**Kick-off: folding quadcopter frame, 450 mm class**

Our dealers keep asking for a camera quadcopter that goes into a rucksack or a car boot. Their customers choose their own motors, propellers, electronics, battery and landing gear, so we sell the bare frame. It sits above the hobby kits in price. Cost matters, but a frame that rattles or feels loose will come back to the dealer.

What it has to do:

- Motor diagonal 450 mm, for 12-inch propellers.
- Take-off mass 2 kg. Each motor seat must carry twice its hover thrust.
- Bare frame no heavier than 420 g.
- Folded, the bare frame fits a case space of 315 x 240 x 60 mm. Motors stay on when it is folded; customers use sizes from 28 to 42 mm across.
- Folds and opens by hand, without tools. Each arm is held at both ends of its travel, with no rattle.
- Motors bolt on with M3 screws on 16, 19 or 25 mm circles. Their leads end in sleeved 3.5 mm bullet plugs and must be protected along the arm.
- Room for speed controllers and a distribution board: 70 x 40 x 18 mm.
- A strapped battery of up to 0.6 kg, a camera of up to 0.4 kg at the nose, and a satellite receiver's mast on M3 screws.
- A broken arm can be changed with hex keys.
- Outdoor use, including damp air.
- The dark carbon look that dealers expect.

We plan on 1,000 frames a year. We have our own machining, routing, printing and assembly, and the usual outside suppliers for moulding, sheet metal, castings, extrusions, springs, surface treatment and standard hardware.

The designer's answer:

**What the numbers ask for**

A 450 mm diagonal puts the motors on a square of about 318 mm. Fixed arms are therefore out: the motor centres alone overrun the 315 x 240 mm case. Hover thrust is 2 x 9.8 / 4 = 4.9 N per motor, so each seat must carry 9.8 N upward.

**Four arms beside one narrow body**

Arms could fold down under the body. But the body and battery deck stand 39 mm above the bottom plate's underside, and a motor mount with its screw heads is 31 mm high. That makes 70 mm, against 60 mm allowed. I swing the arms flat instead, between two plates, on upright pivots.

Front and rear arms can't share one line when folded. From pivot to tip they measure 127 and 155.5 mm, and the pivots are only 206.5 mm apart lengthwise. So they lie side by side. The rear pivots sit 40.5 mm from the centre line and the front ones 76.5 mm. A 28 mm step would just pass two 27.5 mm wide motor mounts, but a 42 mm motor takes up 21 mm beside the next mount, whose screw heads reach out 14 mm. So the step is 36 mm, which makes the frame some 15 mm wider. The price is two arm lengths and two swings: 129.5 mm and 115 degrees at the rear, 101 mm and 125 degrees at the front. The front arms must open first and fold last.

The body narrows to 51 mm at the waist, so a folded rear mount clears it by 1.25 mm. Lobes at the corners carry whatever holds the arms open.

**Holding an arm without rattle**

A pin through plate and arm would be simple, but 0.1 mm of play at 35 mm from the pivot becomes 0.37 mm at a rear motor. I use a C-shaped snap clip at each end of the swing. Its back is the hard stop, and its two lips press the tube against that back.

The clip sits 35 mm from the pivot. At the rear, 9.8 N x 129.5 / 35 gives 36 N at the clip and 26.5 N the other way at the pivot. Moving it 10 mm further out would add about 16 mm to the frame's width over the front lobes. Moving it closer would run into the arm's root, which ends 0.75 mm from the jaws.

The mouth is 14.9 mm for a 16 mm tube, so each jaw springs 0.55 mm. The 21 mm between the plates leaves 1.4 mm above and below the jaws for this. I estimate 55 to 60 MPa in the upper jaw at full thrust, and about 0.9 N m to pull a damp clip open. Both need testing. Glass-filled PA6 keeps its grip better than plain nylon in damp air. At 8,000 clips and 4,000 arm roots a year, moulding pays for its tools.

**Pivot and root**

A screw straight through a plastic lug would make the swing stiffer each time it was tightened. Instead, a stainless sleeve 21 mm long stands between the plates and takes the screws' clamping. The lug turns on it, reamed to 5 mm over a 4.94 mm sleeve, between nylon washers. A wave washer in a 0.8 mm gap takes up the end play.

The moulded root is a slit socket. A short M2.5 screw from each side closes it onto the tube and ends in an aluminium plug inside, which backs the thin wall. Four lands on the socket stand 0.15 mm clear of the plates, so an overload passes into the plates instead of all going through the clip.

The motor leads run inside the tube, through a 5.8 x 11 mm slot in the plug, and out on either side of the pivot post. The screw tips stop 0.4 mm short of the slot, so they can't chafe a lead.

**Laminate, and what it costs in stiffness**

The plates are phenolic laminate, coloured dark grey and to be printed with a carbon weave. It doesn't conduct, so a bare solder joint can't short through the plates, and it doesn't screen a receiver's aerial. Carbon-epoxy is much stiffer, but plates of it would add roughly 20 g in the same sizes.

The tube is strong enough. At 16 mm outside and 14 mm inside, it has a section modulus of 166 mm³. At the clip, 9.8 N x 94.5 mm = 926 N mm, or 5.6 MPa. Stiffness is the worry. Taking 7 GPa, a phenolic tube would bend 0.3 mm beyond the clip. With about 0.13 kg at its end it would ring at 80 Hz at most, which is 4,800 rpm and well inside a 12-inch propeller's range. So the tubes are carbon-epoxy: at 60 GPa the same sum gives 234 Hz, or 14,000 rpm, for about 5 g more. But 0.1 mm of give at the clip under full thrust is 0.37 mm at a rear motor, and brings that back to 69 Hz. So the open arms must be held more stiffly too, and the vibration test stays.

All the plates are routed from sheet, which needs no tooling at this volume. Main plates, deck and uprights are 1.5 mm, motor plates 2 mm. Inside corners suit 1.5 and 2.5 mm burrs. Tubes are sawn and cross-drilled.

**Body, bay and nose**

Eight turned aluminium spacers set the plate gap. Two upright webs along the waist stop the plates from sliding over each other in bending. They are a push fit by their tabs, and their windows let in air and leads. Between webs and spacers the bay is 80 x 45 x 21 mm.

The battery deck stands on four 12 mm posts and has slots for straps. Between the posts it is only 37 mm wide, which leaves 1 mm beside a 42 mm motor on a folded rear arm. A hatch in the top plate lies under it. Two upright nose plates, 70 mm apart, carry the camera on rows of M3 slots. They also hang 14.5 mm below the body, so without landing gear the folded frame rests on them and on two tail screws, 2.7 degrees nose up. Opened, it rests on them and on the rear motor mounts.

**Motor mounts**

Each mount is two plates with two pairs of milled aluminium clamps between them. The lower halves are tapped. Long screws from above squeeze the tube, and short ones from below hold the lower plate. The bore is plain and round, so the motor is set upright on a levelling block at assembly. A hard landing could roll it, and then it would have to be set again. So a 2 mm spring pin locks the inner one of the lower clamp halves to the tube's wall. Once the mount is level, the tube is drilled through that half from below, where the motor plate has a notch, and the pin is driven in until it is flush inside, to spare the leads.

**Putting it together**

The body is built upside down on the top plate: posts, spacers, clips, webs, nose plates, then sleeves and washers. Each arm drops over its sleeve half open and swings into its folded clip, the rear ones first. The bottom plate closes the stack and the deck goes on last. Every screw gets threadlocker. To change an arm, I mean to draw its two pivot screws and pull it out sideways, half open, with its sleeve.

**Check against the brief**

- Motor diagonal: met, 450 mm. The closest pair of motors is 316 mm apart, so 12-inch propellers pass with 11 mm between them.
- Twice hover thrust: tube met at 5.6 MPa, where carbon-epoxy bears some hundreds; clip jaws, root sockets and plate lobes to be tested.
- Mass: met, 382 g. That leaves 38 g for a stiffer hold, which must be weighed.
- Folded size: met, 285 x 231 x 54 mm with the plates level.
- Motors on when folded: met up to 42 mm. A rear motor's axis lies 22 mm from the deck's edge, and its foot passes 0.5 mm above the top plate. Beside the next mount's screw heads a 42 mm motor has 36 - 21 - 14 = 1 mm, and two such motors pass each other with 1.3 mm.
- Tool-free folding: met. Holding force and freedom from rattle after wear: to be tested.
- Firm hold on the open arms: missed. At 69 Hz, or 4,100 rpm, a rear arm can ring in flight. I have to work out a hold that gives nearer 0.01 mm than 0.1 mm, which would bring the arm to 163 Hz, or 9,800 rpm, and that still opens by hand.
- Motor screws and leads: screws met by slots for 16 to 25 mm circles, leads only partly by the way through the root: the tube's sawn outer end can chafe them and needs a bush. And a stiff bullet plug can't turn from the root plug's slot past the pivot post, so the owner must draw the tube and root plug out of the socket to thread the leads. The tube also blocks a straight key from below, so the owner must take off the upper motor plate to fit a motor; the pin keeps the mount level meanwhile.
- Electronics bay: met for size. But the hatch is 30 mm wide at most, so a stack that fills the bay goes in with the bottom plate off.
- Battery, camera and mast: met for places; how steadily the nose plates hold a camera is to be tested. At its longer slots the deck keeps only 8.5 mm of its width, and 0.6 kg spread between the posts puts about 25 MPa there at rest. I still have to work out its sag and the flight loads, and shorten the slots if it's too soft. The thin nose plates are the first thing to hit the ground without landing gear, so the buyer must be told to fit it before flying.
- Arm change: not shown. Two screws free the arm once the leads are unplugged, but the round sleeve can spin with the second, threadlocked one, so it must be keyed against turning. Moving the motor over takes four clamp screws and two cross screws more on each arm, old and new, all by hex key.
- Damp: the glass-filled nylon and anodised aluminium suit it, and the sleeves, screws, pins and wave washers are stainless, since blackened steel can rust. The laminate's cut edges take up some water, so I'll have them lacquered, except in the tab slots, where a coat would spoil the push fit. The carbon tubes' ends and holes will be lacquered too, since bare carbon corrodes the aluminium it touches, and the mount pins go in while their lacquer is wet. Clip grip to be tested.
- Carbon look: met by the dark tubes, but open on the plates until the weave printed on their faces, at some cost, is settled; the model's plain grey sheet matches in colour only.
- Price: not costed; that has to be done before release.

The model below doesn't have the stiffer hold on the open arms, the keyed sleeves or the tube-end bushes yet, and I'm holding its release for them, the deck's sums and the costing. Lacquer and printed weave I can settle with the suppliers meanwhile.

design.py (build123d, millimetres) builds the pieces and their assembly, and ends with product, the parts list, where each made piece names the folder of its shop programs. Its other words: bodies: what moves as one, the first standing still; joins: how the copies of a body hold; joints: a tree, each at 0 in the pose drawn; after: joints that move first; holds_by: the pair that keeps a setting, or hand, or load; lifted: off the floor for this move; stops: copies that meet at the end of a range; followers: pushed along until they touch; order: each copy with the way it comes from, and how far; show: about six seconds of the product at work; part_of: the larger machine; limbs: a latch, tab or flap that bends as part of its piece; carries: the load of its use; yearly: how many are made in a year; spec: the ratings, loads, sizes and flows of such a product; tools: tool points with their payload.

FILE: design.py

import math

from build123d import *


# The frame is sold bare: motors, propellers, electrics and landing gear are the buyer's, and the arms are swung by hand.
# Motors up to 42 mm across stay on when the arms are folded.
# Sizes are taken with the plates level: X points to the nose and Y to the left, and X = 0 is the middle of the open motor square.

# Stock and screws
LAMINATE = "phenolic laminate"
TUBING = "carbon fibre epoxy"  # phenolic tubes would ring within the propellers' range
NYLON = "PA6-GF30"  # glass-filled, so that the jaws and the sockets keep their grip when damp
ALUMINIUM, STAINLESS = "aluminium 6061-T6", "stainless steel 303"
PLATE = 1.5
MOTOR_PLATE = 2
GAP = 21  # clear height between the main plates
TUBE_D = 16
TUBE_WALL = 1
M25, M25_PITCH, M25_CLEAR = 2.5, 0.45, 2.7
M3, M3_PITCH, M3_CLEAR = 3, 0.5, 3.2
SHORT_SCREW, CLAMP_SCREW = 6, 18  # lengths
CAP_HEADS = {M25: (4.5, 2.5, 2), M3: (5.5, 3, 2.5)}  # ISO 4762: diameter, height, key
HEAD_CHAMFER = 0.25
SLOT, SCREW_SLOT = 3, M3_CLEAR  # widths of the slots for straps and for M3 screws
FINE_R = 0.8  # corners of the windows, as the 1.5 mm burr leaves them
COARSE_R = 1.5  # hollow corners of the outlines, for the 2.5 mm burr
TIP_R = 0.6  # outer corners of the plates
DRAFT, RIB_DRAFT, WINDOW_DRAFT = 0.6, 1.5, 3  # degrees, on the mouldings
DRILL_POINT = 118
LEAD_IN = 0.3  # on tabs and moulded holes
EDGE_BREAK = 0.2  # cut on the main plates' edges and tumbled on the small plates', and not drawn

# Fold axes: pivot of the left arm, heading when folded, swing, pivot to motor axis
REAR_PIVOT, REAR_HEADING, REAR_SWING, REAR_REACH = (-104.5, 40.5), 0, 115, 129.5
FRONT_PIVOT, FRONT_HEADING, FRONT_SWING, FRONT_REACH = (102, 76.5), 180, 125, 101

# Main plates, left half; along and across are measured from a pivot, along the open arm
TAIL_X, TAIL_NOTCH = -129, (-125, 30.5)
REAR_SHOULDER_XS, REAR_SHOULDER_Y = (-82.5, -68), 50.5
WAIST_XS, WAIST_Y = (-53.5, 62.5), 25.5
FRONT_SHOULDER = (75.5, 85.5)
BROW_X, BROW_YS = 113, (51.5, 29.5)
NOSE = (131, 16)
LOBE_ALONG, LOBE_MOUTH_SIDE = 40.5, 10
LOBE_WINDOW, LOBE_WINDOW_ALONG, LOBE_WINDOW_ACROSS = (22.4, 9.4), 19.4, 1.7
SPACERS = [(-118.5, 22), (-38, 19), (48.5, 19), (102, 30)]

# Top plate
CHEVRON_X, CHEVRON_PITCH, CHEVRON_COUNT = -116, 8.3, 3
CHEVRON_WIDTH, CHEVRON_RAKE, CHEVRON_Y = 4.7, 13.2, 23
ARROW_TIP_XS = (-90.5, 74.5)
ARROW_LENGTH, ARROW_WIDTH, ARROW_HEAD, ARROW_NOTCH = 18, 5.8, 3, 1.5
MAST_XS = (67, 113.5)
STAR_RADII = (8, 12.5)  # diagonal slots for M3 motor and mast patterns, 16 x 19 and 19 x 25
HATCH = [(-30, 10), (-27, 13), (29, 13), (31, 15), (43, 15), (49, 9), (60, 9)]  # left half; its rim lies under the deck

# Bottom plate: windows as (middle X, middle Y, length, width, corner radius)
BAY_WINDOWS = [
    (-96, 0, 24, 26, 4),  # battery lead
    (-37, 0, 10, 20, 2),
    (20, 0, 15, 20, 2),
    (40.5, 9.3, 19, 10.5, 2),
]
BAY_SLOTS = [(-11, 9.3, 31, 5), (-13, 0, 18, 5), (107, 11, 24, SCREW_SLOT)]  # middle X, middle Y, length, width
CHIN_SLOT_X, CHIN_SLOT_LENGTH = 124.5, 10
LEAD_HOLE, LEAD_HOLE_D = (-97.5, 22.5), 7
TAIL_HOLES = [(-122.5, 0), (-112.5, 0), (-112.5, 15.5)]

# Deck
DECK_XS, DECK_NECK_Y = (-55.5, 62), 18.5  # the neck clears a 42 mm motor on a folded rear arm
DECK_STEP_XS = (-49.5, -43.5, 50, 56)  # where the edge turns in and out again
DECK_BLEND_R = 5
DECK_POSTS = [(-50.5, 17.2), (57, 17.2)]
DECK_SLOT_X, DECK_SLOT_PITCH, DECK_SLOT_COUNT, DECK_SLOT_LENGTHS = -36, 8.6, 11, (28.5, 25)

# Upright plates: their tabs are a push fit in both main plates, and the spacer screws beside them nip their shoulders
TAB_SLOT = PLATE + 0.04  # over the sheet as measured
SHOULDER_HEIGHT = GAP + 0.1
TAB_END_ROOM = 1.3  # a round-ended slot is this much longer than its tab
WEB_X, WEB_Y, WEB_TAB, WEB_TAB_PITCH = 2.7, 23.5, 4.7, 51
WEB_LENGTH = 112
WEB_WINDOW = (36, 10)  # air and leads for the speed controllers
NOSE_PLATE_X, NOSE_PLATE_Y, NOSE_TAB = 101.5, 35, 8
NOSE_PLATE_BACK = 9  # behind the tab's middle
NOSE_PLATE_REACH, NOSE_PLATE_DROP, NOSE_PLATE_RAKE = 37, 14.5, 7
NOSE_PLATE_CLEAR = 1.3  # from the bottom plate's edge
NOSE_SLOT_TOP, NOSE_SLOT_PITCH, NOSE_SLOT_LENGTHS = 3, 6.5, (30, 30, 15)  # for the camera's screws

# Spacers and posts
POST_D, POST_CHAMFER = 6, 0.3
DECK_HEIGHT = 12
SPACER_THREAD, SPACER_DRILL = 6, 8.5  # depths
COUNTERSINK = 0.2  # lead-in of the threads

# Pivot: a tapped sleeve screwed between the plates, with a nylon washer at each end
LUG_BORE, PIVOT_PLAY = 5, 0.06  # reamed after moulding
SLEEVE_D, SLEEVE_CHAMFER = LUG_BORE - PIVOT_PLAY, 0.3
WASHER_BORE, WASHER_D, WASHER_T = 5.3, 10, 1
WAVE_T, WAVE_GAP = 0.5, 0.8  # a DIN 137 wave washer, 1 mm high when free, presses the lug onto the lower washer

# Root socket, from the pivot along the arm
SOCKET_D, SOCKET_END, SOCKET_END_CHAMFER, SOCKET_SLIT = 20.7, 28.5, 0.8, 1.3
SOCKET_BORE, SOCKET_LEAD_IN = TUBE_D + 0.1, 0.5  # before the cross screws draw the two halves onto the tube
SOCKET_BACK, SOCKET_RAKE, SOCKET_CONE, SOCKET_SHOULDER = 7.5, 0.4, 0.6, 10.5
# A land at each corner backs up the clip's jaws and passes high thrust into the plates; with the arm open they lie on both sides of the lobe window
SOCKET_HEIGHT = GAP - 0.3  # over the lands, with room for the moulding's scatter and the nylon's swelling
LAND_Y, LAND_WIDTH, LAND_END, LAND_CHAMFER = 8.5, 3, 27, 0.4
LUG_D, LUG_POST_D = 11, 8
LUG_BOTTOM, LUG_TOP = WASHER_T - GAP / 2, GAP / 2 - WAVE_GAP - WASHER_T
LEAD_WAY, LEAD_WAY_FLARE_Y = 11, 9  # height of the motor leads' way through plug and socket, and where its mouths widen
CROSS_X, CROSS_SEAT, CROSS_COUNTERBORE = 18, 9.3, 5  # a short cross screw from each side

# Root plug: backs the tube's wall and takes the cross screws, whose tips end inside its cheeks
PLUG_D, PLUG_LENGTH = TUBE_D - 2 * TUBE_WALL - 0.2, 15
PLUG_SLOT, PLUG_FUNNEL_D = 5.8, 11.8  # the slot passes a sleeved 3.5 mm bullet plug beside two leads
PLUG_FLANGE, PLUG_CHAMFER = 1, 0.4
PLUG_FLATS, KEY_PLAY, KEY_DEPTH = 14, 0.2, 0.8  # two flats on the flange clock it in the socket
TUBE_START = SOCKET_SHOULDER + PLUG_FLANGE

# Arm clip, from the tube's centre; its mouth faces +X
CLIP_ALONG = 35
CLIP_SCREWS = (9.5, 18.7)
CLIP_TAIL, CLIP_TAIL_WIDTH = 22.5, 9
JAW_WIDTH, JAW_TIP, JAW_TIP_R = 11.5, 7.5, 2
JAW_OUTER_R, JAW_TAPER = 9.1, 1.3  # the outside's centre lies behind the tube's, so that a jaw thins toward its lip and strains evenly
JAW_TIP_WALL, JAW_ROOT = 0.9, 6.2
JAW_PRELOAD, JAW_ROOT_R = 0.15, 0.8  # the lips are moulded this much closer than they sit, and press the tube against the back
JAW_RELIEF, JAW_RELIEF_D, JAW_RELIEF_ANGLE = 0.1, 14.6, 124  # the tube bears on the back and the two lips only
CLIP_MOUTH, CLIP_ENTRY = 14.9, 16  # between the lips and between the tips
JAW_SWING = 4.2  # degrees about its root, as the tube passes the lips
CLIP_WEB, CLIP_BACK, CLIP_HOLLOW = 2, 3, 7.4  # hollow of the tail: floor, wall behind the tube, height
CLIP_CORE = (2.3, 5)  # coring between the inserts, under the plates
INSERT_KNURL_D, INSERT_INTERFERENCE, INSERT_LENGTH = 3.9, 0.4, 4  # the melt that the insert pushes aside fills its knurl
INSERT_HOLE_D, INSERT_HOLE_DEPTH = INSERT_KNURL_D - INSERT_INTERFERENCE, 5.3  # the catalogue's hole for M2.5 x 4

# Motor mount
MOUNT_LENGTH, MOUNT_WIDTH, MOUNT_CORNER_R = 52, 27.5, 1.5
MOUNT_SIDE_NOTCH, MOUNT_END_NOTCH, MOUNT_NOTCH_DEPTH = (24.5, 12), (15.5, 11.5), 2  # widths at the edge and the floor
MOUNT_BORE = 11
MOUNT_SLOT_END, MOUNT_SLOT_LENGTHS, MOUNT_SLOT_Y = 17.5, (9, 5), 6
CLAMP_T, CLAMP_SCREW_SPAN = 5.5, 22.5
CLAMP_GAP = 0.5  # left between the halves, so that they squeeze the tube
CLAMP_RELIEF, CLAMP_RELIEF_DEPTH, CLAMP_RELIEF_R = (16.5, 13.5), 0.8, 3.5
CLAMP_X = (MOUNT_LENGTH - CLAMP_T) / 2
PIN_D, PIN_LENGTH, PIN_BORE = 2, 5, 1.2  # a spring pin through the inner threaded clamp and the tube's wall keeps the mount from rolling
PIN_NOTCH = 3  # width of the pin's way in past the motor plate

# Heights, from the lower edge of the nose plates
Z_BOTTOM = NOSE_PLATE_DROP
Z_GAP = Z_BOTTOM + PLATE
Z_ARM = Z_GAP + GAP / 2
Z_TOP = Z_GAP + GAP
Z_ROOF = Z_TOP + PLATE
Z_DECK = Z_ROOF + DECK_HEIGHT


def both_sides(points):
    """The left-hand points, each followed by its twin on the right."""
    return [(x, side * y) for x, y in points for side in ((1, -1) if y else (1,))]


def outline(left_half):
    """The corners of a symmetric outline, anticlockwise, from its left half listed tail first."""
    return [(x, -y) for x, y in left_half if y] + left_half[::-1]


class Arm:
    """One fold axis. sense is +1 if the arm opens anticlockwise, seen from above."""

    def __init__(self, name, pivot, side, heading, sense, swing, reach):
        self.name, self.sense, self.swing, self.reach = name, sense, swing, reach
        self.x, self.y, self.heading = pivot[0], side * pivot[1], heading

    def frame(self, angle=0, z=0):
        """At the pivot, X along the tube, with the arm opened by angle."""
        return Pos(self.x, self.y, z) * Rot(0, 0, self.heading + self.sense * angle)

    def pivot(self, z=Z_ARM):
        """The folded arm's frame, as the body stands."""
        return STANCE * self.frame(z=z)

    def mount(self):
        """On the motor axis, at the tube's height."""
        return self.pivot() * Pos(self.reach, 0, 0)

    def clips(self, z=0):
        """The folded and the open clip, their mouths toward each other."""
        turn = 0 if self.sense > 0 else 180
        return [self.frame(angle, z) * Pos(CLIP_ALONG, 0, 0) * Rot(0, 0, mouth) for angle, mouth in ((0, turn), (self.swing, turn + 180))]

    def lobe(self, along, across):
        """A place on the lobe; across counts toward the folded side."""
        return self.frame(self.swing) * Pos(along, -self.sense * across, 0)

    def lobe_corner(self, across):
        corner = self.lobe(LOBE_ALONG, across).position
        return corner.X, corner.Y


ARMS = [
    Arm("rear left", REAR_PIVOT, 1, REAR_HEADING, 1, REAR_SWING, REAR_REACH),
    Arm("rear right", REAR_PIVOT, -1, REAR_HEADING, -1, REAR_SWING, REAR_REACH),
    Arm("front left", FRONT_PIVOT, 1, FRONT_HEADING, -1, FRONT_SWING, FRONT_REACH),
    Arm("front right", FRONT_PIVOT, -1, FRONT_HEADING, 1, FRONT_SWING, FRONT_REACH),
]
REAR_ARMS, FRONT_ARMS = ARMS[:2], ARMS[2:]
CLIP_HOLES = [clip * Pos(0, -across, 0) for arm in ARMS for clip in arm.clips() for across in CLIP_SCREWS]
WEB_TAB_XS = [k * WEB_TAB_PITCH for k in (-1, 0, 1)]
CLAMP_HOLE_YS = (CLAMP_SCREW_SPAN / 2, -CLAMP_SCREW_SPAN / 2)
MOUNT_HOLES = [(x, y) for x in (-CLAMP_X, CLAMP_X) for y in CLAMP_HOLE_YS]

# Without its landing gear the frame rests nose up, on the heels of the nose plates and the two rearmost screw heads
HEEL_X = BROW_X + NOSE_PLATE_CLEAR + TIP_R
TAIL_FOOT_X = min(hole.position.X for hole in CLIP_HOLES) - CAP_HEADS[M25][0] / 2 + HEAD_CHAMFER
NOSE_UP = math.degrees(math.atan2(Z_BOTTOM - CAP_HEADS[M25][1], HEEL_X - TAIL_FOOT_X))
STANCE = Pos(HEEL_X, 0, 0) * Rot(0, -NOSE_UP, 0) * Pos(-HEEL_X, 0, 0)
CLIP_PLACES = [STANCE * place * Plane.YZ.location for arm in ARMS for place in arm.clips(Z_ARM)]


def on_body(x, y, z):
    return STANCE * Pos(x, y, z)


def tube_length(reach):
    """From the plug's flange to the outer face of the outer clamp."""
    return reach + MOUNT_LENGTH / 2 - TUBE_START


def rounded_outline(corners, inner_r, outer_r):
    """An anticlockwise polygon with its hollow and its pointed corners rounded."""
    turns = [(b[0] - a[0]) * (c[1] - b[1]) - (b[1] - a[1]) * (c[0] - b[0]) for a, b, c in zip(corners[-1:] + corners, corners, corners[1:] + corners[:1])]
    with BuildSketch(mode=Mode.PRIVATE) as shape:
        Polygon(*corners, align=None)
        for corner, turn in zip(corners, turns):
            fillet(shape.vertices().sort_by_distance((*corner, 0))[0], outer_r if turn > 0 else inner_r)
    return shape.sketch


def star_slots(angles):
    """Diagonal slots round a motor's or a mast's centre."""
    with BuildSketch(mode=Mode.PRIVATE) as star:
        with Locations(*[Rot(0, 0, angle) * Pos(sum(STAR_RADII) / 2, 0, 0) for angle in angles]):
            SlotCenterToCenter(STAR_RADII[1] - STAR_RADII[0], SCREW_SLOT)
    return star.sketch


def main_plate_sketch():
    """What the two main plates share: outline, lobe windows, screw holes and tab slots."""
    rear, front = REAR_ARMS[0], FRONT_ARMS[0]
    edge = rounded_outline(outline([
        (TAIL_X, 0), TAIL_NOTCH, rear.lobe_corner(-CLIP_TAIL), rear.lobe_corner(LOBE_MOUTH_SIDE),
        *[(x, REAR_SHOULDER_Y) for x in REAR_SHOULDER_XS], *[(x, WAIST_Y) for x in WAIST_XS],
        (WAIST_XS[1], FRONT_SHOULDER[1]), FRONT_SHOULDER, front.lobe_corner(LOBE_MOUTH_SIDE), front.lobe_corner(-CLIP_TAIL),
        *[(BROW_X, y) for y in BROW_YS], NOSE,
    ]), COARSE_R, TIP_R)
    with BuildSketch(mode=Mode.PRIVATE) as plate:
        add(edge)
        with Locations(*[arm.lobe(LOBE_WINDOW_ALONG, LOBE_WINDOW_ACROSS) for arm in ARMS]):
            RectangleRounded(*LOBE_WINDOW, FINE_R, mode=Mode.SUBTRACT)
        with Locations(*CLIP_HOLES, *[arm.frame() for arm in ARMS]):
            Circle(M25_CLEAR / 2, mode=Mode.SUBTRACT)
        with Locations(*both_sides(SPACERS)):
            Circle(M3_CLEAR / 2, mode=Mode.SUBTRACT)
        with Locations(*both_sides([(WEB_X + x, WEB_Y) for x in WEB_TAB_XS])):
            SlotOverall(WEB_TAB + TAB_END_ROOM, TAB_SLOT, mode=Mode.SUBTRACT)
        with Locations(*both_sides([(NOSE_PLATE_X, NOSE_PLATE_Y)])):
            SlotOverall(NOSE_TAB + TAB_END_ROOM, TAB_SLOT, mode=Mode.SUBTRACT)
    return plate.sketch


def make_top_plate():
    shared = main_plate_sketch()
    chevron = rounded_outline([
        (0, 0), (CHEVRON_RAKE, -CHEVRON_Y), (CHEVRON_RAKE + CHEVRON_WIDTH, -CHEVRON_Y),
        (CHEVRON_WIDTH, 0), (CHEVRON_RAKE + CHEVRON_WIDTH, CHEVRON_Y), (CHEVRON_RAKE, CHEVRON_Y),
    ], FINE_R, FINE_R)
    arrow = rounded_outline([
        (0, 0), (ARROW_HEAD, -ARROW_WIDTH / 2), (ARROW_LENGTH, -ARROW_WIDTH / 2),
        (ARROW_LENGTH - ARROW_NOTCH, 0), (ARROW_LENGTH, ARROW_WIDTH / 2), (ARROW_HEAD, ARROW_WIDTH / 2),
    ], FINE_R, FINE_R)
    hatch = rounded_outline(outline(HATCH), COARSE_R, COARSE_R)
    stars = star_slots((45, -45)), star_slots((45, 135, -135, -45))  # the hatch takes the rear star's other half
    with BuildPart() as plate:
        with BuildSketch():
            add(shared)
            with Locations(*[(CHEVRON_X + k * CHEVRON_PITCH, 0) for k in range(CHEVRON_COUNT)]):
                add(chevron, mode=Mode.SUBTRACT)
            with Locations(*both_sides(zip(ARROW_TIP_XS, (REAR_PIVOT[1], FRONT_PIVOT[1])))):
                add(arrow, mode=Mode.SUBTRACT)
            add(hatch, mode=Mode.SUBTRACT)
            for x, star in zip(MAST_XS, stars):
                with Locations((x, 0)):
                    Circle(M3_CLEAR / 2, mode=Mode.SUBTRACT)
                    add(star, mode=Mode.SUBTRACT)
            with Locations(*both_sides(DECK_POSTS)):
                Circle(M3_CLEAR / 2, mode=Mode.SUBTRACT)
        extrude(amount=PLATE)
    return plate.part


def make_bottom_plate():
    shared = main_plate_sketch()
    with BuildPart() as plate:
        with BuildSketch():
            add(shared)
            for x, y, length, width, radius in BAY_WINDOWS:
                with Locations(*both_sides([(x, y)])):
                    RectangleRounded(length, width, radius, mode=Mode.SUBTRACT)
            for x, y, length, width in BAY_SLOTS:
                with Locations(*both_sides([(x, y)])):
                    SlotOverall(length, width, mode=Mode.SUBTRACT)
            with Locations((CHIN_SLOT_X, 0)):
                SlotOverall(CHIN_SLOT_LENGTH, SCREW_SLOT, rotation=90, mode=Mode.SUBTRACT)
            with Locations(*both_sides([LEAD_HOLE])):
                Circle(LEAD_HOLE_D / 2, mode=Mode.SUBTRACT)
            with Locations(*both_sides(TAIL_HOLES)):
                Circle(M25_CLEAR / 2, mode=Mode.SUBTRACT)
        extrude(amount=PLATE)
    return plate.part


def make_deck():
    steps = list(zip(DECK_STEP_XS, (WAIST_Y, DECK_NECK_Y, DECK_NECK_Y, WAIST_Y)))
    edge = rounded_outline(outline([(DECK_XS[0], WAIST_Y), *steps, (DECK_XS[1], WAIST_Y)]), DECK_BLEND_R, COARSE_R)
    with BuildPart() as deck:
        with BuildSketch():
            add(edge)
            for k in range(DECK_SLOT_COUNT):
                with Locations((DECK_SLOT_X + k * DECK_SLOT_PITCH, 0)):
                    SlotOverall(DECK_SLOT_LENGTHS[k % 2], SLOT, rotation=90, mode=Mode.SUBTRACT)
            with Locations(*both_sides(DECK_POSTS)):
                Circle(M3_CLEAR / 2, mode=Mode.SUBTRACT)
        extrude(amount=PLATE)
    return deck.part


def tab_sketches(xs, length):
    """Tabs into both main plates, and the burr's reliefs at their roots, which let the shoulders seat."""
    with BuildSketch(mode=Mode.PRIVATE) as tabs:
        with Locations(*[(x, 0) for x in xs]):
            RectangleRounded(length, GAP + 2 * PLATE, LEAD_IN)
    with BuildSketch(mode=Mode.PRIVATE) as reliefs:
        with Locations(*both_sides([(x + end * (length / 2 + FINE_R), SHOULDER_HEIGHT / 2) for x in xs for end in (1, -1)])):
            Circle(FINE_R)
    return tabs.sketch, reliefs.sketch


def make_waist_web():
    """Drawn flat; Y is up in the frame."""
    tabs, reliefs = tab_sketches(WEB_TAB_XS, WEB_TAB)
    with BuildPart() as web:
        with BuildSketch():
            RectangleRounded(WEB_LENGTH, SHOULDER_HEIGHT, TIP_R)
            add(tabs)
            add(reliefs, mode=Mode.SUBTRACT)
            with GridLocations(WEB_TAB_PITCH, 0, 2, 1):
                SlotOverall(*WEB_WINDOW, mode=Mode.SUBTRACT)
        extrude(amount=PLATE)
    return web.part


def make_nose_plate():
    """Camera hanger, drawn flat about the middle between its tabs; Y is up in the frame."""
    top, bottom = SHOULDER_HEIGHT / 2, -GAP / 2 - PLATE - NOSE_PLATE_DROP
    heel = BROW_X - NOSE_PLATE_X + NOSE_PLATE_CLEAR
    toe = NOSE_PLATE_REACH - (top - bottom) * math.tan(math.radians(NOSE_PLATE_RAKE))
    edge = rounded_outline([
        (-NOSE_PLATE_BACK, -top), (heel, -top), (heel, bottom), (toe, bottom), (NOSE_PLATE_REACH, top), (-NOSE_PLATE_BACK, top),
    ], FINE_R, TIP_R)
    tabs, reliefs = tab_sketches([0], NOSE_TAB)
    with BuildPart() as plate:
        with BuildSketch():
            add(edge)
            add(tabs)
            add(reliefs, mode=Mode.SUBTRACT)
            for k, length in enumerate(NOSE_SLOT_LENGTHS, 1):
                slot_top = Pos(NOSE_PLATE_REACH - k * NOSE_SLOT_PITCH - SCREW_SLOT / 2, top - NOSE_SLOT_TOP)
                with Locations(slot_top * Rot(0, 0, -90 - NOSE_PLATE_RAKE) * Pos(length / 2, 0)):
                    SlotOverall(length, SCREW_SLOT, mode=Mode.SUBTRACT)
        extrude(amount=PLATE)
    return plate.part


def make_motor_plate():
    x, y, depth = MOUNT_LENGTH / 2, MOUNT_WIDTH / 2, MOUNT_NOTCH_DEPTH
    quarter = [
        (MOUNT_SIDE_NOTCH[1] / 2, y - depth), (MOUNT_SIDE_NOTCH[0] / 2, y), (x, y),
        (x, MOUNT_END_NOTCH[0] / 2), (x - depth, MOUNT_END_NOTCH[1] / 2),
    ]
    edge = rounded_outline(outline([(-u, v) for u, v in quarter[::-1]] + quarter), COARSE_R, MOUNT_CORNER_R)
    star = star_slots((45, 135, -135, -45))
    with BuildPart() as plate:
        with BuildSketch():
            add(edge)
            Circle(MOUNT_BORE / 2, mode=Mode.SUBTRACT)
            add(star, mode=Mode.SUBTRACT)
            for length, across in zip(MOUNT_SLOT_LENGTHS, (0, MOUNT_SLOT_Y)):
                with Locations(*both_sides([(end * (MOUNT_SLOT_END - length / 2), across) for end in (1, -1)])):
                    SlotOverall(length, SCREW_SLOT, mode=Mode.SUBTRACT)
            with Locations((-MOUNT_LENGTH / 2, 0), (MOUNT_LENGTH / 2, 0)):
                SlotCenterToCenter(CLAMP_T, PIN_NOTCH, mode=Mode.SUBTRACT)
            with Locations(*MOUNT_HOLES):
                Circle(M3_CLEAR / 2, mode=Mode.SUBTRACT)
        extrude(amount=MOTOR_PLATE)
    return plate.part


def clamp_half(hole_d):
    """The half above a 16 mm tube that lies along X."""
    top, floor = GAP / 2, GAP / 2 - CLAMP_RELIEF_DEPTH
    rim, foot = CLAMP_RELIEF[0] / 2, CLAMP_RELIEF[1] / 2
    with BuildPart() as half:
        with BuildSketch(Plane.YZ) as profile:
            Polygon(
                (-MOUNT_WIDTH / 2, CLAMP_GAP / 2), (MOUNT_WIDTH / 2, CLAMP_GAP / 2), (MOUNT_WIDTH / 2, top),
                (rim, top), (foot, floor), (-foot, floor), (-rim, top), (-MOUNT_WIDTH / 2, top), align=None,
            )
            fillet(profile.vertices().filter_by_position(Axis.Y, floor, floor), CLAMP_RELIEF_R)
            Circle(TUBE_D / 2, mode=Mode.SUBTRACT)
        extrude(amount=CLAMP_T / 2, both=True)
        with Locations(*[(0, y, top) for y in CLAMP_HOLE_YS]):
            Hole(hole_d / 2)
    return half.part


def make_plain_clamp():
    return clamp_half(M3_CLEAR)


def make_threaded_clamp():
    """Its middle hole takes the mount pin; the outer clamp's stays empty."""
    half = clamp_half(M3)
    with BuildPart() as drilled:
        add(half)
        with Locations((0, 0, GAP / 2)):
            Hole(PIN_D / 2)
    return drilled.part


def arm_tube(reach):
    with BuildPart() as tube:
        with BuildSketch(Plane.YZ):
            Circle(TUBE_D / 2)
            Circle(TUBE_D / 2 - TUBE_WALL, mode=Mode.SUBTRACT)
        extrude(amount=tube_length(reach))
        with Locations(Plane.XZ * Pos(CROSS_X - TUBE_START, 0)):
            Cylinder(M25_CLEAR / 2, SOCKET_D, mode=Mode.SUBTRACT)
        # Hole for the mount pin, in the lower wall only
        with Locations((reach - CLAMP_X - TUBE_START, 0, 0)):
            Cylinder(PIN_D / 2, TUBE_D, align=(Align.CENTER, Align.CENTER, Align.MAX), mode=Mode.SUBTRACT)
    return tube.part


def make_rear_tube():
    return arm_tube(REAR_REACH)


def make_front_tube():
    return arm_tube(FRONT_REACH)


def make_root_plug():
    """Along Z, standing on its flange; its slot stands upright in the arm, and its cheeks are tapped M2.5."""
    with BuildPart() as plug:
        Cylinder(PLUG_D / 2, PLUG_LENGTH, align=(Align.CENTER, Align.CENTER, Align.MIN))
        chamfer(plug.edges().filter_by(GeomType.CIRCLE).sort_by(Axis.Z)[-1], PLUG_CHAMFER)
        with BuildSketch():
            Circle(TUBE_D / 2)
            Rectangle(2 * TUBE_D, PLUG_FLATS, mode=Mode.INTERSECT)
        extrude(amount=PLUG_FLANGE)
        # Way for the motor leads: a funnel into the slot, and a chamfer where they leave it
        with BuildSketch():
            SlotOverall(LEAD_WAY, PLUG_SLOT)
        extrude(amount=PLUG_LENGTH, mode=Mode.SUBTRACT)
        chamfer(plug.faces().sort_by(Axis.Z)[0].inner_wires()[0].edges(), PLUG_CHAMFER)
        with Locations((0, 0, PLUG_LENGTH)):
            Cone(0, PLUG_FUNNEL_D / 2, PLUG_FUNNEL_D / 2, align=(Align.CENTER, Align.CENTER, Align.MAX), mode=Mode.SUBTRACT)
        with Locations(Plane.XZ * Pos(0, CROSS_X - SOCKET_SHOULDER)):
            Hole(M25 / 2)
    return plug.part


def make_root_socket(pivot_bore=LUG_BORE):
    """Slit socket for the tube, with the pivot lug behind it; the motor leads leave on each side of the lug's post."""
    radius, seat, slope = SOCKET_D / 2, SOCKET_BORE / 2, math.tan(math.radians(WINDOW_DRAFT))
    with BuildPart(mode=Mode.PRIVATE) as lead_way:
        with BuildSketch(Plane.YZ):
            Polygon(*outline([(-SOCKET_D, LEAD_WAY / 2 + SOCKET_D * slope), (0, LEAD_WAY / 2), (SOCKET_D, LEAD_WAY / 2 + SOCKET_D * slope)]), align=None)
        extrude(amount=SOCKET_END, both=True)
        with BuildSketch():
            Polygon(*outline([(-LUG_D, SOCKET_D), (SOCKET_SHOULDER + SOCKET_D - LEAD_WAY_FLARE_Y, SOCKET_D), (SOCKET_SHOULDER, LEAD_WAY_FLARE_Y)]), align=None)
        extrude(amount=GAP, both=True, mode=Mode.INTERSECT)
    with BuildPart() as socket:
        # Lands, chamfered to ride over the plates' edges
        with BuildSketch():
            with Locations(*both_sides([(SOCKET_BACK + SOCKET_CONE, LAND_Y)])):
                Rectangle(LAND_END - SOCKET_BACK - SOCKET_CONE, LAND_WIDTH, align=(Align.MIN, Align.CENTER))
        extrude(amount=SOCKET_HEIGHT / 2, taper=RIB_DRAFT)
        chamfer(socket.edges().group_by(Axis.Z)[-1], LAND_CHAMFER)
        mirror(about=Plane.XY)
        # Barrel
        with BuildSketch():
            Polygon(
                (SOCKET_BACK, 0), (SOCKET_END, 0), (SOCKET_END, radius - SOCKET_END_CHAMFER), (SOCKET_END - SOCKET_END_CHAMFER, radius),
                (SOCKET_BACK + SOCKET_RAKE + SOCKET_CONE, radius), (SOCKET_BACK + SOCKET_RAKE, radius - SOCKET_CONE), align=None,
            )
        revolve(axis=Axis.X)
        # Lug: two ears and the post between them
        with BuildSketch(Plane.XY.offset(LUG_BOTTOM)):
            with Locations((SOCKET_BACK / 2, 0)):
                SlotCenterToCenter(SOCKET_BACK, LUG_D)
        extrude(amount=LUG_TOP - LUG_BOTTOM)
        add(lead_way.part, mode=Mode.SUBTRACT)
        with BuildSketch(Plane.XY.offset(LUG_BOTTOM)):
            Circle(LUG_POST_D / 2)
        extrude(amount=LUG_TOP - LUG_BOTTOM)
        # Seat for the 16 mm tube with its lead-in, and the keyed seat of the plug's flange
        with BuildSketch():
            Polygon(
                (SOCKET_SHOULDER + KEY_DEPTH, 0), (SOCKET_END, 0), (SOCKET_END, seat + SOCKET_LEAD_IN),
                (SOCKET_END - SOCKET_LEAD_IN, seat), (SOCKET_SHOULDER + KEY_DEPTH, seat), align=None,
            )
        revolve(axis=Axis.X, mode=Mode.SUBTRACT)
        with BuildSketch(Plane.YZ.offset(SOCKET_SHOULDER)):
            Circle(seat)
            Rectangle(PLUG_FLATS + KEY_PLAY, SOCKET_D, mode=Mode.INTERSECT)
        extrude(amount=KEY_DEPTH, mode=Mode.SUBTRACT)
        # Slit, seats of the cross screws and pivot bore
        with Locations((SOCKET_SHOULDER, 0, 0)):
            Box(SOCKET_END, SOCKET_SLIT, GAP, align=(Align.MIN, Align.CENTER, Align.CENTER), mode=Mode.SUBTRACT)
        with Locations(*[Pos(CROSS_X, 0, 0) * Rot(turn, 0, 0) * Pos(0, 0, radius) for turn in (90, -90)]):
            CounterBoreHole(M25_CLEAR / 2, CROSS_COUNTERBORE / 2, radius - CROSS_SEAT, radius)
        with Locations(Pos(0, 0, LUG_TOP), Pos(0, 0, LUG_BOTTOM) * Rot(180, 0, 0)):
            CounterSinkHole(pivot_bore / 2, LUG_BORE / 2 + LEAD_IN, counter_sink_angle=90)
    return socket.part


def make_arm_clip():
    """C-clip for a 16 mm tube along Z; Y is up in the frame. Its back is the arm's stop, and its jaws spring into the room under the plates."""
    seat = TUBE_D / 2 - JAW_PRELOAD
    lip = math.sqrt(seat**2 - (CLIP_MOUTH / 2) ** 2) - JAW_PRELOAD
    flare = (CLIP_ENTRY - CLIP_MOUTH) / 2 / (JAW_TIP - lip)
    throat, tip = CLIP_MOUTH / 2 - flare * lip, JAW_TIP + 0.2
    entry = throat + flare * tip
    with BuildPart() as clip:
        # Jaws, with the lead-in from their tips to their lips
        with BuildSketch():
            with BuildLine():
                back = CenterArc((-JAW_TAPER, 0), JAW_OUTER_R, 90, 180)
                Polyline(back @ 1, (tip, -entry - JAW_TIP_WALL), (tip, -entry), (0, -throat), (0, throat), (tip, entry), (tip, entry + JAW_TIP_WALL), back @ 0)
            make_face()
        extrude(amount=JAW_WIDTH / 2, taper=DRAFT)
        # Tail: a web, and a rim for the inserts that is open at the end
        with BuildSketch():
            with Locations((-JAW_ROOT, 0)):
                Rectangle(CLIP_TAIL - JAW_ROOT, GAP - 2 * TIP_R, align=(Align.MAX, Align.CENTER))
        extrude(amount=CLIP_WEB / 2, taper=DRAFT)
        with BuildSketch() as tail:
            with Locations((-JAW_ROOT, 0)):
                Rectangle(CLIP_TAIL - JAW_ROOT, GAP, align=(Align.MAX, Align.CENTER))
            with Locations((-TUBE_D / 2 - CLIP_BACK - CLIP_TAIL / 2, 0)):
                SlotOverall(CLIP_TAIL, CLIP_HOLLOW, mode=Mode.SUBTRACT)
            fillet(tail.vertices().filter_by(lambda corner: corner.X < -CLIP_SCREWS[1] or abs(corner.Y) > CLIP_HOLLOW), TIP_R)
        extrude(amount=CLIP_TAIL_WIDTH / 2, taper=DRAFT)
        # Blend at the root of each jaw
        roots = both_sides([(-JAW_ROOT, math.sqrt(JAW_OUTER_R**2 - (JAW_ROOT - JAW_TAPER) ** 2))])
        fillet([clip.edges().sort_by_distance((x, y, CLIP_TAIL_WIDTH / 4))[0] for x, y in roots], JAW_ROOT_R)
        mirror(about=Plane.XY)
        # Seat for the 16 mm tube, relieved between the back and each lip
        with Locations((-JAW_PRELOAD, 0, 0)):
            Hole(seat)
        with PolarLocations((TUBE_D - JAW_RELIEF_D) / 2 + JAW_RELIEF, 2, JAW_RELIEF_ANGLE, 360 - 2 * JAW_RELIEF_ANGLE, endpoint=True):
            Hole(JAW_RELIEF_D / 2)
        # Rounded tips
        with BuildSketch(Plane.XZ):
            with Locations((JAW_TIP, 0)):
                RectangleRounded(2 * CLIP_TAIL, JAW_WIDTH, JAW_TIP_R, align=(Align.MAX, Align.CENTER))
        extrude(amount=GAP, both=True, mode=Mode.INTERSECT)
        # Holes for M2.5 heat-set inserts, and the coring between them
        faces = [Rot(turn, 0, 0) * Pos(0, 0, GAP / 2) for turn in (90, -90)]
        with Locations(*[face * Pos(-across, 0, 0) for across in CLIP_SCREWS for face in faces]):
            CounterSinkHole(INSERT_HOLE_D / 2, INSERT_HOLE_D / 2 + LEAD_IN, INSERT_HOLE_DEPTH, 90)
        with BuildSketch(*[Plane(face) for face in faces]):
            with Locations((-sum(CLIP_SCREWS) / 2, 0)):
                RectangleRounded(*CLIP_CORE, TIP_R)
        extrude(amount=-INSERT_HOLE_DEPTH, taper=RIB_DRAFT, mode=Mode.SUBTRACT)
    return clip.part


def make_deck_post():
    """Tapped M3 right through."""
    with BuildPart() as post:
        Cylinder(POST_D / 2, DECK_HEIGHT, align=(Align.CENTER, Align.CENTER, Align.MIN))
        chamfer(post.edges().filter_by(GeomType.CIRCLE), POST_CHAMFER)
        with Locations(Pos(0, 0, DECK_HEIGHT), Rot(180, 0, 0)):
            CounterSinkHole(M3 / 2, M3 / 2 + COUNTERSINK, counter_sink_angle=90)
    return post.part


def standoff(outside, edge, thread, pitch):
    """As long as the plate gap, and tapped from both ends."""
    core = (thread - pitch) / 2
    point = core / math.tan(math.radians(DRILL_POINT / 2))
    with BuildPart() as piece:
        Cylinder(outside / 2, GAP, align=(Align.CENTER, Align.CENTER, Align.MIN))
        chamfer(piece.edges().filter_by(GeomType.CIRCLE), edge)
        with BuildSketch(Plane.XZ):
            Polygon(
                (0, 0), (thread / 2 + COUNTERSINK, 0), (thread / 2, COUNTERSINK), (thread / 2, SPACER_THREAD),
                (core, SPACER_THREAD), (core, SPACER_DRILL), (0, SPACER_DRILL + point), align=None,
            )
            mirror(about=Plane.XZ.offset(-GAP / 2))
        revolve(axis=Axis.Z, mode=Mode.SUBTRACT)
    return piece.part


def make_spacer():
    return standoff(POST_D, POST_CHAMFER, M3, M3_PITCH)


def make_pivot_sleeve():
    return standoff(SLEEVE_D, SLEEVE_CHAMFER, M25, M25_PITCH)


# Standard parts


def make_washer(thickness):
    """M5: the nylon thrust washer, and the wave washer drawn flat."""
    with BuildPart() as washer:
        Cylinder(WASHER_D / 2, thickness, align=(Align.CENTER, Align.CENTER, Align.MIN))
        Hole(WASHER_BORE / 2)
    return washer.part


def make_insert():
    # Drawn as set, to the size of its hole
    with BuildPart() as insert:
        Cylinder(INSERT_HOLE_D / 2, INSERT_LENGTH, align=(Align.CENTER, Align.CENTER, Align.MAX))
        Hole(M25 / 2)
    return insert.part


def make_mount_pin():
    """ISO 8752, drawn as set and without its slit."""
    with BuildPart() as pin:
        Cylinder(PIN_D / 2, PIN_LENGTH, align=(Align.CENTER, Align.CENTER, Align.MAX))
        Hole(PIN_BORE / 2)
    return pin.part


def make_socket_screw(thread, length):
    """ISO 4762."""
    head_d, head_h, key = CAP_HEADS[thread]
    with BuildPart() as screw:
        Cylinder(head_d / 2, head_h, align=(Align.CENTER, Align.CENTER, Align.MIN))
        chamfer(screw.edges().sort_by(Axis.Z)[-1], HEAD_CHAMFER)
        Cylinder(thread / 2, length, align=(Align.CENTER, Align.CENTER, Align.MAX))
        chamfer(screw.edges().sort_by(Axis.Z)[0], 0.3)
        with BuildSketch(Plane.XY.offset(head_h)):
            RegularPolygon(key / 2, 6, major_radius=False)
        extrude(amount=-0.55 * head_h, mode=Mode.SUBTRACT)
    return screw.part


def make_button_screw():
    """ISO 7380, M3."""
    head_d, head_h, rim, crown_d, dome_r, key, key_depth, tip = 5.7, 1.65, 0.25, 2.6, 3, 2, 1, 0.35
    with BuildPart() as screw:
        with BuildSketch(Plane.XZ):
            with BuildLine():
                side = Polyline(
                    (crown_d / 2, head_h), (0, head_h), (0, -SHORT_SCREW), (M3 / 2 - tip, -SHORT_SCREW),
                    (M3 / 2, tip - SHORT_SCREW), (M3 / 2, 0), (head_d / 2, 0), (head_d / 2, rim),
                )
                RadiusArc(side @ 0, side @ 1, dome_r)
            make_face()
        revolve(axis=Axis.Z)
        with BuildSketch(Plane.XY.offset(head_h)):
            RegularPolygon(key / 2, 6, major_radius=False)
        extrude(amount=-key_depth, mode=Mode.SUBTRACT)
    return screw.part

if __name__ == "__main__":
    clip, insert, socket, plug = make_arm_clip(), make_insert(), make_root_socket(), make_root_plug()
    web, nose_plate, motor_plate = make_waist_web(), make_nose_plate(), make_motor_plate()
    rear_tube, front_tube = make_rear_tube(), make_front_tube()
    plain_clamp, threaded_clamp = make_plain_clamp(), make_threaded_clamp()
    spacer, post, sleeve = make_spacer(), make_deck_post(), make_pivot_sleeve()
    washer, wave_washer = make_washer(WASHER_T), make_washer(WAVE_T)
    short_screw, button_screw = make_socket_screw(M25, SHORT_SCREW), make_button_screw()
    mount_screw, clamp_screw = make_socket_screw(M3, SHORT_SCREW), make_socket_screw(M3, CLAMP_SCREW)
    mount_pin = make_mount_pin()
    up, down = Rot(0, 0, 0), Rot(180, 0, 0)
    upright = Rot(90, 0, 0) * Pos(0, 0, -PLATE / 2)

    assembly = Compound(children=[
        on_body(0, 0, Z_BOTTOM) * make_bottom_plate(),  # Bottom plate-1
        on_body(0, 0, Z_TOP) * make_top_plate(),  # Top plate-1
        on_body(0, 0, Z_DECK) * make_deck(),  # Deck-1
        *[on_body(x, y, Z_ARM) * upright * web for x, y in both_sides([(WEB_X, WEB_Y)])],  # Waist web
        *[on_body(x, y, Z_ARM) * upright * nose_plate for x, y in both_sides([(NOSE_PLATE_X, NOSE_PLATE_Y)])],  # Nose plate
        *[on_body(x, y, Z_GAP) * spacer for x, y in both_sides(SPACERS)],  # Spacer
        *[on_body(x, y, z) * way * button_screw for z, way in ((Z_BOTTOM, down), (Z_ROOF, up)) for x, y in both_sides(SPACERS)],  # Spacer screw
        *[on_body(x, y, Z_ROOF) * post for x, y in both_sides(DECK_POSTS)],  # Deck post
        *[on_body(x, y, z) * way * button_screw for z, way in ((Z_TOP, down), (Z_DECK + PLATE, up)) for x, y in both_sides(DECK_POSTS)],  # Deck screw
        *[place * clip for place in CLIP_PLACES],  # Arm clip
        *[on_body(0, 0, z) * hole * way * insert for z, way in ((Z_GAP, down), (Z_TOP, up)) for hole in CLIP_HOLES],  # Insert
        *[on_body(0, 0, z) * hole * way * short_screw for z, way in ((Z_BOTTOM, down), (Z_ROOF, up)) for hole in CLIP_HOLES],  # Clip screw
        *[arm.pivot(Z_GAP) * sleeve for arm in ARMS],  # Pivot sleeve
        *[arm.pivot(z) * washer for z in (Z_GAP, Z_ARM + LUG_TOP) for arm in ARMS],  # Thrust washer
        *[arm.pivot(Z_TOP - WAVE_T) * wave_washer for arm in ARMS],  # Wave washer
        *[arm.pivot(z) * way * short_screw for z, way in ((Z_BOTTOM, down), (Z_ROOF, up)) for arm in ARMS],  # Pivot screw
        *[arm.pivot() * socket for arm in ARMS],  # Root socket
        *[arm.pivot() * Pos(SOCKET_SHOULDER, 0, 0) * Rot(0, 90, 0) * plug for arm in ARMS],  # Root plug
        *[arm.pivot() * Pos(TUBE_START, 0, 0) * rear_tube for arm in REAR_ARMS],  # Rear tube
        *[arm.pivot() * Pos(TUBE_START, 0, 0) * front_tube for arm in FRONT_ARMS],  # Front tube
        *[arm.pivot() * Rot(turn, 0, 0) * Pos(CROSS_X, 0, CROSS_SEAT) * short_screw for arm in ARMS for turn in (-90, 90)],  # Cross screw
        *[arm.mount() * Pos(0, 0, z) * motor_plate for arm in ARMS for z in (-GAP / 2 - MOTOR_PLATE, GAP / 2)],  # Motor plate
        *[arm.mount() * Pos(x, 0, 0) * plain_clamp for arm in ARMS for x in (-CLAMP_X, CLAMP_X)],  # Plain clamp
        *[arm.mount() * Pos(x, 0, 0) * down * threaded_clamp for arm in ARMS for x in (-CLAMP_X, CLAMP_X)],  # Threaded clamp
        *[arm.mount() * Pos(x, y, GAP / 2 + MOTOR_PLATE) * clamp_screw for arm in ARMS for x, y in MOUNT_HOLES],  # Clamp screw
        *[arm.mount() * Pos(x, y, -GAP / 2 - MOTOR_PLATE) * down * mount_screw for arm in ARMS for x, y in MOUNT_HOLES],  # Mount screw
        *[arm.mount() * Pos(-CLAMP_X, 0, TUBE_WALL - TUBE_D / 2) * mount_pin for arm in ARMS],  # Mount pin
    ])


def copies(piece, count, lot=0):
    """Names of a piece's copies, in lots of count."""
    return [f"{piece}-{lot * count + k + 1}" for k in range(count)]


def put(names, way, travel):
    return {"put": names, "from": list(way), "travel": travel}


ABOVE, BELOW = Plane(STANCE).z_dir, -Plane(STANCE).z_dir
TUBES = copies("Rear tube", 2) + copies("Front tube", 2)
CLIPS = copies("Arm clip", len(CLIP_PLACES))
ON_EACH_ARM = {"Root socket": 1, "Root plug": 1, "Cross screw": 2, "Motor plate": 2, "Plain clamp": 2, "Threaded clamp": 2, "Clamp screw": 4, "Mount screw": 4, "Mount pin": 1}
JAWS = {"upper": 1, "lower": -1}


def clip_steps(k):
    return {"group": f"clip {k + 1}", "steps": [
        {"put": copies("Arm clip", 1, k)},
        put(copies("Insert", 2, k), BELOW, 10),
        put(copies("Insert", 2, k + 2 * len(ARMS)), ABOVE, 10),
    ]}


def arm_steps(k, arm):
    """The root first. The clamp screws are tightened last, with the socket's lands and the lower motor plate lying on a stepped
    levelling block and the tube's end flush with the outer clamp: that sets the motor's axis parallel to the pivot.
    Then the tube is drilled through the inner threaded clamp, and the pin driven in flush with the tube's bore."""
    lower_plate, upper_plate = copies("Motor plate", 2, k)
    left_screw, right_screw = copies("Cross screw", 2, k)
    outward, left = Plane(arm.pivot()).x_dir, Plane(arm.pivot()).y_dir
    return {"group": f"{arm.name} arm", "steps": [
        {"put": copies("Root socket", 1, k)},
        put(copies("Root plug", 1, k), outward, 25),
        put([TUBES[k]], outward, 25),
        put([left_screw], left, 15),
        put([right_screw], -left, 15),
        {"group": f"{arm.name} cradle", "steps": [
            {"put": [lower_plate]},
            put(copies("Threaded clamp", 2, k), ABOVE, 20),
            put(copies("Mount screw", 4, k), BELOW, 15),
        ]},
        put([f"@{arm.name} cradle"], BELOW, 20),
        put(copies("Plain clamp", 2, k), ABOVE, 20),
        put([upper_plate], ABOVE, 20),
        put(copies("Clamp screw", 4, k), ABOVE, 25),
        put(copies("Mount pin", 1, k), BELOW, 10),
    ]}


def fold_axis(arm):
    return {"at": list(arm.pivot().position), "axis": list(ABOVE * arm.sense)}


def hang_arm(arm):
    """Half open, the arm passes between its two clips onto its sleeve; then it is swung shut."""
    return {**put([f"@{arm.name} arm"], BELOW, 35), "turn": {**fold_axis(arm), "angle": arm.swing / 2}}


TAKE_OFF_KG, BATTERY_KG, CAMERA_KG, G = 2, 0.6, 0.4, 9.8
CARBON, RED, BRIGHT_STEEL = "#3b3c3f plastic", "#c8202f plastic", "stainless steel"
BLACK_ANODISED, RED_ANODISED = "#2e2f32 anodised aluminium", "#b81f2a anodised aluminium"

product = {
    "name": "Folding carbon quadcopter frame, 450 mm",
    "yearly": 1000,
    "pieces": {
        "Bottom plate": {"folder": "bottom_plate", "material": LAMINATE, "finish": CARBON},
        "Top plate": {"folder": "top_plate", "material": LAMINATE, "finish": CARBON},
        "Deck": {"folder": "deck", "material": LAMINATE, "finish": CARBON},
        "Waist web": {"folder": "waist_web", "material": LAMINATE, "finish": CARBON},
        "Nose plate": {"folder": "nose_plate", "material": LAMINATE, "finish": CARBON},
        "Motor plate": {"folder": "motor_plate", "material": LAMINATE, "finish": CARBON},
        "Rear tube": {"folder": "rear_tube", "material": TUBING, "finish": "#2a2b2e plastic"},
        "Front tube": {"folder": "front_tube", "material": TUBING, "finish": "#2a2b2e plastic"},
        "Root socket": {"folder": "root_socket", "material": NYLON, "finish": RED},
        "Root plug": {"folder": "root_plug", "material": ALUMINIUM, "finish": BLACK_ANODISED},
        "Arm clip": {"folder": "arm_clip", "material": NYLON, "finish": RED},
        "Plain clamp": {"folder": "plain_clamp", "material": ALUMINIUM, "finish": BLACK_ANODISED},
        "Threaded clamp": {"folder": "threaded_clamp", "material": ALUMINIUM, "finish": BLACK_ANODISED},
        "Spacer": {"folder": "spacer", "material": ALUMINIUM, "finish": RED_ANODISED},
        "Deck post": {"folder": "deck_post", "material": ALUMINIUM, "finish": RED_ANODISED},
        "Pivot sleeve": {"folder": "pivot_sleeve", "material": STAINLESS, "finish": "stainless steel"},
        "Thrust washer": {"bought": "NYLON M5"},
        "Wave washer": {"bought": "DIN137 M5", "finish": BRIGHT_STEEL},
        "Insert": {"bought": f"INSERT M2.5x{INSERT_LENGTH}"},
        "Clip screw": {"bought": f"ISO4762 M2.5x{SHORT_SCREW}", "finish": BRIGHT_STEEL},
        "Mount screw": {"bought": f"ISO4762 M3x{SHORT_SCREW}", "finish": BRIGHT_STEEL},
        "Clamp screw": {"bought": f"ISO4762 M3x{CLAMP_SCREW}", "finish": BRIGHT_STEEL},
        "Cross screw": {"bought": f"ISO4762 M2.5x{SHORT_SCREW}", "finish": BRIGHT_STEEL},
        "Pivot screw": {"bought": f"ISO4762 M2.5x{SHORT_SCREW}", "finish": BRIGHT_STEEL},
        "Spacer screw": {"bought": f"ISO7380 M3x{SHORT_SCREW}", "finish": BRIGHT_STEEL},
        "Deck screw": {"bought": f"ISO7380 M3x{SHORT_SCREW}", "finish": BRIGHT_STEEL},
        "Mount pin": {"bought": f"ISO8752 {PIN_D}x{PIN_LENGTH}", "finish": BRIGHT_STEEL},
    },
    "bodies": {
        "body": ["Bottom plate-1"],
        **{f"{arm.name} arm": [TUBES[k], *[name for piece, count in ON_EACH_ARM.items() for name in copies(piece, count, k)]] for k, arm in enumerate(ARMS)},
    },
    # The inserts are knurled, and melted in with a hot tip
    # Each tube is also clamped, in its slit socket and between its clamp halves, by the screws across them
    "joins": [
        *[[name, clip_name, "press"] for k, clip_name in enumerate(2 * CLIPS) for name in copies("Insert", 2, k)],
        *[[f"Mount pin-{k + 1}", mate, "press"] for k, tube in enumerate(TUBES) for mate in (f"Threaded clamp-{2 * k + 1}", tube)],
    ],
    "joints": [
        {
            "name": f"{arm.name} fold", "type": "hinge", "on": "body", "moves": f"{arm.name} arm",
            **fold_axis(arm), "range": [0, arm.swing],
            "holds_by": [f"Arm clip-{2 * k + 1}", TUBES[k]],  # when folded; the arm's second clip holds it open in the same way
            # A rear arm opens after the front one beside it, with the tail raised off the table
            **({"after": {f"{FRONT_ARMS[k].name} fold": FRONT_SWING}, "lifted": True} if arm in REAR_ARMS else {}),
        }
        for k, arm in enumerate(ARMS)
    ],
    "stops": [
        {"joint": f"{arm.name} fold", "at": angle, "between": [TUBES[k], name]}
        for k, arm in enumerate(ARMS) for angle, name in zip((0, arm.swing), copies("Arm clip", 2, k))
    ],
    "limbs": [
        {
            "name": f"clip {k + 1} {jaw} jaw", "of": f"Arm clip-{k + 1}",
            "box": [[0.2 - JAW_ROOT, min(0, way * GAP), -JAW_WIDTH], [JAW_TIP + 1, max(0, way * GAP), JAW_WIDTH]],
            "at": list((place * Pos(-JAW_ROOT, way * JAW_ROOT, 0)).position), "axis": list(Plane(place).z_dir * way), "range": [0, JAW_SWING],
        }
        for k, place in enumerate(CLIP_PLACES) for jaw, way in JAWS.items()
    ],
    "followers": [
        {"joint": f"clip {k + 1} {jaw} jaw", "between": [f"clip {k + 1} {jaw} jaw", TUBES[k // 2]], "toward": -1}
        for k in range(len(CLIPS)) for jaw in JAWS
    ],
    # Built upside down on the top plate, so that washers and arms drop over the standing sleeves.
    # Every screw goes in with threadlocker.
    "order": [
        {"put": ["Top plate-1"]},
        put(copies("Deck post", 4), ABOVE, 20),
        put(copies("Deck screw", 4), BELOW, 15),
        put(copies("Spacer", 8), BELOW, 30),
        put(copies("Spacer screw", 8, 1), ABOVE, 15),
        *[step for k in range(len(CLIPS)) for step in (clip_steps(k), put([f"@clip {k + 1}"], BELOW, 30))],
        put(copies("Clip screw", 16, 1), ABOVE, 15),
        put(copies("Waist web", 2), BELOW, 30),
        put(copies("Nose plate", 2), BELOW, 30),
        put(copies("Pivot sleeve", 4), BELOW, 30),
        put(copies("Pivot screw", 4, 1), ABOVE, 15),
        put(copies("Wave washer", 4), BELOW, 35),
        put(copies("Thrust washer", 4, 1), BELOW, 35),
        *[step for k, arm in enumerate(ARMS) for step in (arm_steps(k, arm), hang_arm(arm))],
        put(copies("Thrust washer", 4), BELOW, 15),
        put(["Bottom plate-1"], BELOW, 30),
        put(copies("Spacer screw", 8), BELOW, 15),
        put(copies("Clip screw", 16), BELOW, 15),
        put(copies("Pivot screw", 4), BELOW, 15),
        put(["Deck-1"], ABOVE, 20),
        put(copies("Deck screw", 4, 1), ABOVE, 15),
    ],
    "show": [
        {"move": {f"{arm.name} fold": arm.swing for arm in FRONT_ARMS}, "seconds": 1.4},
        {"move": {f"{arm.name} fold": arm.swing for arm in REAR_ARMS}, "seconds": 1.4},
        {"move": {f"{arm.name} fold": arm.swing for arm in ARMS}, "seconds": 1.2},
        {"move": {f"{arm.name} fold": 0 for arm in REAR_ARMS}, "seconds": 1.2},
        {"move": {f"{arm.name} fold": 0 for arm in FRONT_ARMS}, "seconds": 1.2},
    ],
    "tools": [
        {"on": copies("Motor plate", 2, k)[1], "at": list((arm.mount() * Pos(0, 0, GAP / 2 + MOTOR_PLATE)).position), "payload_kg": TAKE_OFF_KG / len(ARMS)}
        for k, arm in enumerate(ARMS)
    ],
    # The deck carries the battery, the nose plates a camera
    "carries": [{"on": ["Deck-1"], "newtons": BATTERY_KG * G}, {"on": copies("Nose plate", 2), "newtons": CAMERA_KG * G}],
    "part_of": "quadcopter",
    "spec": {
        "size": [290, 233, None],
        "grams": 382,
        # Twice hover thrust on each motor seat
        "loads": [{"on": copies("Motor plate", 2, k)[1], "newtons": 2 * TAKE_OFF_KG * G / len(ARMS), "way": list(ABOVE)} for k in range(len(ARMS))],
    },
}
